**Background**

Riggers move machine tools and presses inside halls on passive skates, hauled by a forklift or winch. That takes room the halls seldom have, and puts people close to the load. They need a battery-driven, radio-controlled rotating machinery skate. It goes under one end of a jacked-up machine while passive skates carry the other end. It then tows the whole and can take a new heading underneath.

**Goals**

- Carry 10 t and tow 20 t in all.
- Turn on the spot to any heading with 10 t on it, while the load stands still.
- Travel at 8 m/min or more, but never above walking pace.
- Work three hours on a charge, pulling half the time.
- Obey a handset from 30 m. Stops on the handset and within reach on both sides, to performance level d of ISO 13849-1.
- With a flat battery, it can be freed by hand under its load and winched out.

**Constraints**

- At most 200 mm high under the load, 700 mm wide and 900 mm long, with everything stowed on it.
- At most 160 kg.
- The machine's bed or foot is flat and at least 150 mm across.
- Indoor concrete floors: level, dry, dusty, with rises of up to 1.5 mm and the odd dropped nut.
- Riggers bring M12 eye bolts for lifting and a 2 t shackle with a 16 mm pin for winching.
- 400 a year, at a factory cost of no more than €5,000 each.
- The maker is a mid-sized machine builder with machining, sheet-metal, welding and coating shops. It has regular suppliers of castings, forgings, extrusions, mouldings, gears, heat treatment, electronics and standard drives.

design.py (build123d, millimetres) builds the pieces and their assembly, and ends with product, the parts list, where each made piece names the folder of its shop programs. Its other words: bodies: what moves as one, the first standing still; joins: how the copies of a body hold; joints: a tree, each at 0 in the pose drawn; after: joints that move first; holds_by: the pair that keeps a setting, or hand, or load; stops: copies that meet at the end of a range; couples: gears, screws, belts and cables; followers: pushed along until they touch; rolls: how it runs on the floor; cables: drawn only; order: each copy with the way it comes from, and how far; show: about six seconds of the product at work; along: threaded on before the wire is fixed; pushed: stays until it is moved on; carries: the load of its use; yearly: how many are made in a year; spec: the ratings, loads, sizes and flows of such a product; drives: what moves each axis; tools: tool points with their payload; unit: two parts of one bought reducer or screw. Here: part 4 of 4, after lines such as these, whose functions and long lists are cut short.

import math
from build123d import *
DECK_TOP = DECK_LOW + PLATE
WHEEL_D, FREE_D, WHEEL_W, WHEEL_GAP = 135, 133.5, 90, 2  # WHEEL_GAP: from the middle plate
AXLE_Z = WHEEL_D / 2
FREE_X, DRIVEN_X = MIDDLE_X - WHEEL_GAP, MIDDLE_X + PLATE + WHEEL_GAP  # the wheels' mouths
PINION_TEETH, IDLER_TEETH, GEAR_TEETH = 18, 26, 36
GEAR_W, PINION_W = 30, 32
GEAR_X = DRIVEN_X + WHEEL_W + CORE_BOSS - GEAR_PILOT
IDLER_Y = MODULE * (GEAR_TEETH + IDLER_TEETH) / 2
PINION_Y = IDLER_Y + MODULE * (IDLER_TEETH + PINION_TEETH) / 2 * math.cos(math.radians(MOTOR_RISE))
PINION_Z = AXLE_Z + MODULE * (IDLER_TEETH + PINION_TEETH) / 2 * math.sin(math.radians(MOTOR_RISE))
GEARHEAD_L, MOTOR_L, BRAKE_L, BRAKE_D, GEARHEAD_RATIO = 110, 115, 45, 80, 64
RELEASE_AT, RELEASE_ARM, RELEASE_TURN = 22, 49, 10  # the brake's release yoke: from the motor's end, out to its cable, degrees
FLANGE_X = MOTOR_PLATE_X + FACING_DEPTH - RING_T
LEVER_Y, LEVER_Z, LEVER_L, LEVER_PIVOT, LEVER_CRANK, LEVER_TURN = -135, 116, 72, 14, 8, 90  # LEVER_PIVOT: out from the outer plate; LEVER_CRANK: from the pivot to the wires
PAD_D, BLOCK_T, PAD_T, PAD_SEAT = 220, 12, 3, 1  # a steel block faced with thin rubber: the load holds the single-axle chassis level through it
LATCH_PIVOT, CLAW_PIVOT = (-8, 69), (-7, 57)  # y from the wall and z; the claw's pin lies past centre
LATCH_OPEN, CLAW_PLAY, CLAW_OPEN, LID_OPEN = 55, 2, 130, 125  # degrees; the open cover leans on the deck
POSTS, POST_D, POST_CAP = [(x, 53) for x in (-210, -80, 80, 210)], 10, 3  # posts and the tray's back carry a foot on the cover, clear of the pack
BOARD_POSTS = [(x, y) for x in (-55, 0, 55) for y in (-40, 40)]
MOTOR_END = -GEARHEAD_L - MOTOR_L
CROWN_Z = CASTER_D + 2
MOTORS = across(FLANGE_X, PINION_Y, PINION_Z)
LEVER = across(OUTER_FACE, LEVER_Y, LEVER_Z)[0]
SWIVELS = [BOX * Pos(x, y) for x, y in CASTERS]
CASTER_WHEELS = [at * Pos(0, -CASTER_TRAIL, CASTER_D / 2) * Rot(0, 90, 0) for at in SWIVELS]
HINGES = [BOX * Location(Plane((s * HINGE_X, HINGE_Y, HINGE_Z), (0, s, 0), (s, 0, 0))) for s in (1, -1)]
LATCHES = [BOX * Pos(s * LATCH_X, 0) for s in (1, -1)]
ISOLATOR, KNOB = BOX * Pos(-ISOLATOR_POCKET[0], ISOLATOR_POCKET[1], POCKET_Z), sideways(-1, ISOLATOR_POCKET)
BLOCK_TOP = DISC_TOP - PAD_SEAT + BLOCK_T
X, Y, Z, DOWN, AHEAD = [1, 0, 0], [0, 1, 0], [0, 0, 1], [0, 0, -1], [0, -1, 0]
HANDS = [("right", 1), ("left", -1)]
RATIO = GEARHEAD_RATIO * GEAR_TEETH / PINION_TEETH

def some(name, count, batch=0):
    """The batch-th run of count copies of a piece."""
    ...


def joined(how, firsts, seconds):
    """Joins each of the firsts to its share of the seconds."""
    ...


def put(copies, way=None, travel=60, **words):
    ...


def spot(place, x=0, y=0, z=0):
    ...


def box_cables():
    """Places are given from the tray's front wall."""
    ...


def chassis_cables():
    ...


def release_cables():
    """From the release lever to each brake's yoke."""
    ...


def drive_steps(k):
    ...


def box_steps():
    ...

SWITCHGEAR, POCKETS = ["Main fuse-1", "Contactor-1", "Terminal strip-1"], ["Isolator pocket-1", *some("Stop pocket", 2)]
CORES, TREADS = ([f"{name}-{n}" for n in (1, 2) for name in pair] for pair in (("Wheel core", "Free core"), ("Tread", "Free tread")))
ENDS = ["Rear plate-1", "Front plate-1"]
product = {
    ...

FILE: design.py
    "joins": [
        *([plate, other, "weld"] for plate in ("Cross plate-1", "Cross plate-2") for other in ("Deck-1", *some("Inner plate", 2), *some("Middle plate", 2), *some("Outer plate", 2))),  # MAG fillets
        *([plate, other, "weld"] for plate in ENDS for other in ("Deck-1", *some("Outer plate", 2))),
        *joined("weld", [*some("Inner plate", 2), *some("Middle plate", 2), *some("Lifting boss", 4)], ["Deck-1"]),
        *joined("weld", some("Motor plate", 2), ENDS), *joined("weld", some("Motor plate", 2), some("Cross plate", 2)),
        *joined("weld", ["Tray back-1", "Tray wall-1", "Centre panel-1", "Well-1", *POCKETS, *some("Cover post", len(POSTS)), *some("Caster stop", 2)], ["Tray floor-1"]),
        *joined("weld", ["Tray back-1", "Centre panel-1", *POCKETS], ["Tray wall-1"]),
        *joined("weld", some("Hinge barrel", 2), ["Tray back-1"]), *joined("weld", some("Hinge eye", 2), ["Box cover-1"]), *joined("press", some("Hinge pin", 2), some("Hinge barrel", 2)),
        ["Skid-1", "Well-1", "weld"], *joined("weld", some("Runner", 2), ["Skid-1"]),
        *joined("overmould", some("Undertread", 4), CORES), *joined("overmould", TREADS, some("Undertread", 4)),  # the first shot bonds to the knurled and primed core, the second fuses with the first
        *joined("press", some("Wheel bearing outer ring", 8), CORES), *joined("press", some("Idler bearing outer ring", 2), some("Idler", 2)), *joined("press", some("Pinion bearing inner ring", 2), some("Pinion", 2)),
        *joined("press", some("Gear pin", 4), some("Wheel core", 2)), *joined("press", some("Gear pin", 4), some("Wheel gear", 2)),
        ["Pivot bush-1", "Deck-1", "press"], ["Centre pin-1", "Load disc-1", "press"], ["Load pad-1", "Load block-1", "glue"],
        *joined("press", some("Driver stud", 4), ["Front pan-1"]), *joined("press", some("Standoff", len(BOARD_POSTS)), ["Rear pan-1"]), *joined("press", some("Shunt stud", 2), ["Well-1"]),
        *joined("press", some("Receiver stud", 2), ["Rear pan-1"]), *joined("press", some("Guard nut", 4), some("Gear guard", 2)),
        *joined("press", [*some("Power plug", 2), "Control plug-1"], ["Battery pack-1", "Motor driver-1", "Control socket-1"]),  # pushed in by hand and held by their sprung contacts
        ["Meter-1", "Centre panel-1", "snap"], *joined("snap", ["Light switch-1", "Charge socket-1"], ["Well-1"]),
        *joined("glue", some("Foam pad", 2), ["Tray floor-1"]), *joined("glue", some("Buffer", 4), some("Pack clamp", 2)), *joined("glue", some("Cover stop", len(POSTS)), some("Cover post", len(POSTS))),
        *joined("glue", some("Seal strip", 2), some("Side cover", 2)), ["Control socket-1", "Outer plate-1", "glue"],
        *joined("glue", some("Handset magnet", 2), ["Handset-1"]), *joined("magnet", some("Handset magnet", 2), ["Rear plate-1"]),
    ],
    "joints": [
        {"name": "turntable", "type": "hinge", "on": "chassis", "moves": "turntable", "at": [0, 0, DECK_TOP], "axis": Z},
        *({"name": f"{hand} {name}", "type": "hinge", "on": "chassis", "moves": f"{hand} {body}", "at": [s * x, s * y, z], "axis": X} for hand, s in HANDS
          for name, body, x, y, z in (("drive", "wheel", DRIVEN_X + WHEEL_W / 2, 0, AXLE_Z), ("free wheel", "free wheel", FREE_X - WHEEL_W / 2, 0, AXLE_Z), ("idler", "idler", GEAR_X + GEAR_W / 2, IDLER_Y, AXLE_Z),
                                      ("pinion", "pinion", FLANGE_X, PINION_Y, PINION_Z), ("rotor", "rotor", FLANGE_X - GEARHEAD_L - MOTOR_L / 2, PINION_Y, PINION_Z))),
        *({"name": f"{hand} brake release", "type": "hinge", "on": "chassis", "moves": f"{hand} brake lever", "at": spot(MOTORS[k], z=MOTOR_END - RELEASE_AT), "axis": [0, -s, 0], "range": [0, RELEASE_TURN],
           "holds_by": [f"Brake lever-{k + 1}", f"Brake-{k + 1}"]} for k, (hand, s) in enumerate(HANDS)),
        {"name": "release lever", "type": "hinge", "on": "chassis", "moves": "release lever", "at": spot(LEVER, z=LEVER_PIVOT), "axis": Z, "range": [0, LEVER_TURN], "holds_by": ["Release lever-1", "Release base-1"]},
        *(joint for k, (hand, _) in enumerate(HANDS) for joint in (
            {"name": f"{hand} latch", "type": "hinge", "on": "chassis", "moves": f"{hand} latch lever", "at": spot(LATCHES[k], 0, *LATCH_PIVOT), "axis": [-1, 0, 0], "range": [0, LATCH_OPEN], "holds_by": "hand"},
            {"name": f"{hand} claw", "type": "hinge", "on": f"{hand} latch lever", "moves": f"{hand} latch claw", "at": spot(LATCHES[k], 0, *CLAW_PIVOT), "axis": X, "range": [-CLAW_PLAY, CLAW_OPEN]})),
        {"name": "cover", "type": "hinge", "on": "chassis", "moves": "cover", "at": spot(HINGES[0]), "axis": [-1, 0, 0], "range": [0, LID_OPEN],
         "after": {f"{hand} latch": LATCH_OPEN for hand, _ in HANDS}, "holds_by": ["Latch claw-1", "Latch catch-1"]},
        {"name": "isolator", "type": "hinge", "on": "chassis", "moves": "isolator knob", "at": spot(KNOB), "axis": [-1, 0, 0], "range": [0, 90], "holds_by": ["Isolator knob-1", "Isolator-1"]},
        *({"name": f"swivel {n + 1}", "type": "hinge", "on": "chassis", "moves": f"fork {n + 1}", "at": spot(at, z=CROWN_Z), "axis": Z} for n, at in enumerate(SWIVELS)),
        *({"name": f"caster wheel {n + 1}", "type": "hinge", "on": f"fork {n + 1}", "moves": f"caster wheel {n + 1}", "at": spot(at), "axis": X} for n, at in enumerate(CASTER_WHEELS)),
    ],
    "stops": [{"joint": "cover", "at": LID_OPEN, "between": ["Box cover-1", "Deck-1"]}],
    # A claw is stiff on its pin. It rides up the catch as the lever opens; from 50 degrees on its hook is above the lip, and a finger flips it away.
    "followers": [{"joint": f"{hand} claw", "between": [f"Latch claw-{n}", f"Latch catch-{n}"], "pushed": True} for n, (hand, _) in enumerate(HANDS, 1)],
    "couples": [couple for n, (hand, _) in enumerate(HANDS, 1) for couple in (
        {"follows": f"{hand} idler", "drive": f"{hand} drive", "ratio": -GEAR_TEETH / IDLER_TEETH, "between": [f"Idler-{n}", f"Wheel gear-{n}"]},
        {"follows": f"{hand} pinion", "drive": f"{hand} idler", "ratio": -IDLER_TEETH / PINION_TEETH, "between": [f"Pinion-{n}", f"Idler-{n}"]},
        {"follows": f"{hand} rotor", "drive": f"{hand} pinion", "ratio": GEARHEAD_RATIO, "between": [f"Rotor-{n}", f"Output shaft-{n}"], "unit": True},
        {"follows": f"{hand} brake release", "drive": "release lever", "ratio": RELEASE_TURN / LEVER_TURN, "cable": True})],
    # 2.4 N m at 3000 rpm, twice that for a start, through 128:1 at 85% (planetary 90%, two spur meshes 95%): 10 m/min, and a pull of 7.7 kN rated and 15.4 kN peak against the 4 to 6 kN that 20 t needs.
    "drives": [{"joint": f"{hand} drive", "by": [f"Stator-{n}", f"Rotor-{n}"], "rated": 260, "peak": 520, "speed": 3000 * 6 / RATIO, "brake": True} for n, (hand, _) in enumerate(HANDS, 1)],
    "tools": [{"on": "Load pad-1", "at": [0, 0, BLOCK_TOP + PAD_T], "payload_kg": 10000}],
    "carries": [{"on": ["Load pad-1"], "newtons": 98100}],
    "rolls": {"along": AHEAD, "wheels": [*([f"{hand} {joint}", tread] for k, (hand, _) in enumerate(HANDS) for joint, tread in zip(("drive", "free wheel"), TREADS[2 * k:])),
                                         *([f"caster wheel {n}", f"Caster tyre-{n}"] for n in (1, 2, 3, 4))]},

    # Rails
    #   48 V, 60 A: pack (54.6 V full) - isolator - 80 A fuse - contactor - driver - shunt - pack, in 10 mm2. Nothing bridges the contactor.
    #   48 V, 3 A: from ahead of the contactor through the strip's fuse and the power button to the meter and, by the 7-core cable, to the control board and the driver's logic. The button leaves nothing on.
    #   48 V, safe rail, 1 A: from the power button through both emergency stops and the receiver's two stop relays, all in series. It feeds both brakes.
    #   48 V, ready rail, 0.3 A: from the safe rail through both brakes' release switches. It feeds the contactor coil, the precharge resistor and the driver's enable line.
    #      So either stop, the handset's stop or a lost signal cuts the drives twice and lets the brakes close, whatever the processor does; and a skate with a brake released by hand cannot drive.
    #      The resistor feeds only the link's 2 mF and 10 k bleeder: 90% in 2 s. The processor then closes the contactor on the driver's report, and refuses if the link stays up with the ready rail off.
    #   12 V, 0.5 A and 3.3 V, 0.5 A: the board's two converters, for lamps and receiver and for the processor.
    # Loads and inputs
    #   Each motor, 20 A rated and 40 A peak: its channel of the driver, by the orange 3 x 4 mm2 cable. Its Hall sensors and thermistor: the same channel, by a 7-core cable; the driver cuts back at 120 C.
    #   Each brake, 0.3 A, and its release switch: the board, by a 4-core cable. Contactor coil, 0.1 A, and lamps, 0.25 A: their switches on the board, by the 7-core cable.
    #   The processor reads back the three stop rails and the switches of brakes and coil; it refuses to start on a stuck one, and flashes the lamps while a brake is released by hand.
    #   Driver's logic supply and commands, and the receiver's supply, sticks and stop relays: the board, by a grey 6-core cable each. Aerial: the receiver. Meter: the shunt. Charger: the pack's own protection board.
    # The box comes off with its leads: the driver's power plug and the control plug are drawn under the right side cover, and pass the front plate's slot.
    "cables": [*box_cables(), *chassis_cables(), *release_cables()],
    "order": [
        put("Cross plate-1"), put([*some("Inner plate", 2), *some("Middle plate", 2)], AHEAD), put("Cross plate-2", AHEAD), put("Motor plate-1", Y), put("Motor plate-2", AHEAD),
        put("Outer plate-1", X), put("Outer plate-2", [-1, 0, 0]), put("Rear plate-1", Y), put("Front plate-1", AHEAD),         {"group": "deck", "steps": [put("Deck-1"), put(some("Lifting boss", 4), DOWN, 20)]}, put("@deck", Z),
        put("Pivot bush-1", Z), put("Tunnel grommet-1", Y, 30), put("Tunnel grommet-2", AHEAD, 30),
        *drive_steps(0), *drive_steps(1),
        *(put([f"Thrust {part}", f"Centre thrust {part}"], Z) for part in ("washer-1", "cage-1", "washer-2")),  # greased
        {"group": "disc", "steps": [put("Load disc-1"), put("Centre pin-1", Z), put("Load block-1", Z), put(some("Block screw", 4), Z), put("Load pad-1", Z)]},
        put("@disc", Z), put("Retainer-1", DOWN, 140), put(some("Retainer screw", 2), DOWN, 150),
        put("Aerial-1", Y), put("Aerial nut-1", path=[[0, -20, 0], [0, 0, 80]]), put("Control socket-1", Z),
        put(["Release base-1", "Release lever-1"], X, 40), put(some("Release screw", 2), X, 30),
        put("Cable entry-1", AHEAD), *(put([f"Mount {name}-{n}" for name in ("stud", "rubber", "nut")], AHEAD) for n in (1, 2, 3, 4)),
        {"group": "driver pan", "steps": [put("Front pan-1"), put(some("Driver stud", 4), DOWN, 20), put("Motor driver-1", Z), put(some("Driver nut", 4), Z, 80)]}, put("@driver pan", DOWN, 100),
        {"group": "board pan", "steps": [put("Rear pan-1"), put(some("Standoff", len(BOARD_POSTS)), DOWN, 20), put("Control board-1", Z), put(some("Board screw", len(BOARD_POSTS)), Z),
                                         put(some("Receiver stud", 2), DOWN, 20), put("Receiver-1", Z), put(some("Receiver nut", 2), Z)]}, put("@board pan", DOWN, 100),
        put(some("Pan screw", 12), DOWN, 30), put(some("End pad", 2), DOWN, 30), put(some("Pad screw", 4), DOWN, 40), put([*some("Phase plug", 2), *some("Signal plug", 3)], Z, 100), put("Signal plug-4", path=[[0, 0, 30], [-40, 0, 0], [0, 0, 70]]),
        box_steps(), put("@box", AHEAD), put(some("Mount screw", 4), AHEAD, 30),
        put(SWITCHGEAR, Z, 120), put(some("Switchgear screw", 6), Z, 120), put(some("Cable lug", 8), Z, 130), put("Precharge resistor-1", Z), put(some("Terminal washer", 8), Z, 130), put(some("Terminal screw", 8), Z, 130),
        put("Power plug-2", Z, 100), put("Control plug-1", path=[[0, -12, 0], [0, 0, 60]]),
        *(step for k, (hand, s) in enumerate(HANDS) for step in (
            {"group": f"{hand} cover", "steps": [put(f"Side cover-{k + 1}"), put(f"Seal strip-{k + 1}", Z, 20)]}, put(f"@{hand} cover", [s, 0, 0], 160), put(some("Skirt screw", 2, k), [s, 0, 0], 30))),
        put(some("Cover washer", 4), Z, 30), put(some("Cover screw", 4), Z, 30),
        put("Battery pack-1", Z, 120), put(some("Pack clamp", 2), Z, 120), put(some("Clamp screw", 4), Z, 120), put([*some("Buffer", 4), *some("Cover stop", len(POSTS))], Z, 30), put("Power plug-1", Z, 100),
        {"group": "cover", "steps": [put("Box cover-1"), put(some("Hinge eye", 2), DOWN, 20), put(some("Latch catch", 2), AHEAD, 20), put(some("Catch rivet", 4), AHEAD, 20)]},
        put("@cover", Z, 100, aside={claw: [0, -7, 28] for claw in some("Latch claw", 2)}), put("Hinge pin-1", X), put("Hinge pin-2", [-1, 0, 0]),  # with the latches open
        {"group": "handset", "steps": [put(["Handset-1", "Handset stop-1"]), put(some("Handset magnet", 2), AHEAD, 20)]}, put("@handset", Y),
    ],
    "show": [{"light": True, "seconds": 0.4}, {"move": {"roll": 350}, "seconds": 2}, {"move": {"turntable": 360, **{f"swivel {n}": 180 for n in (1, 2, 3, 4)}}, "seconds": 2.2},
             {"move": {"roll": 0}, "seconds": 2}],
    "spec": {"size": [620, None, None], "grams": 125000, "volts": 48, "watts": 1500, "run_hours": 3},
}
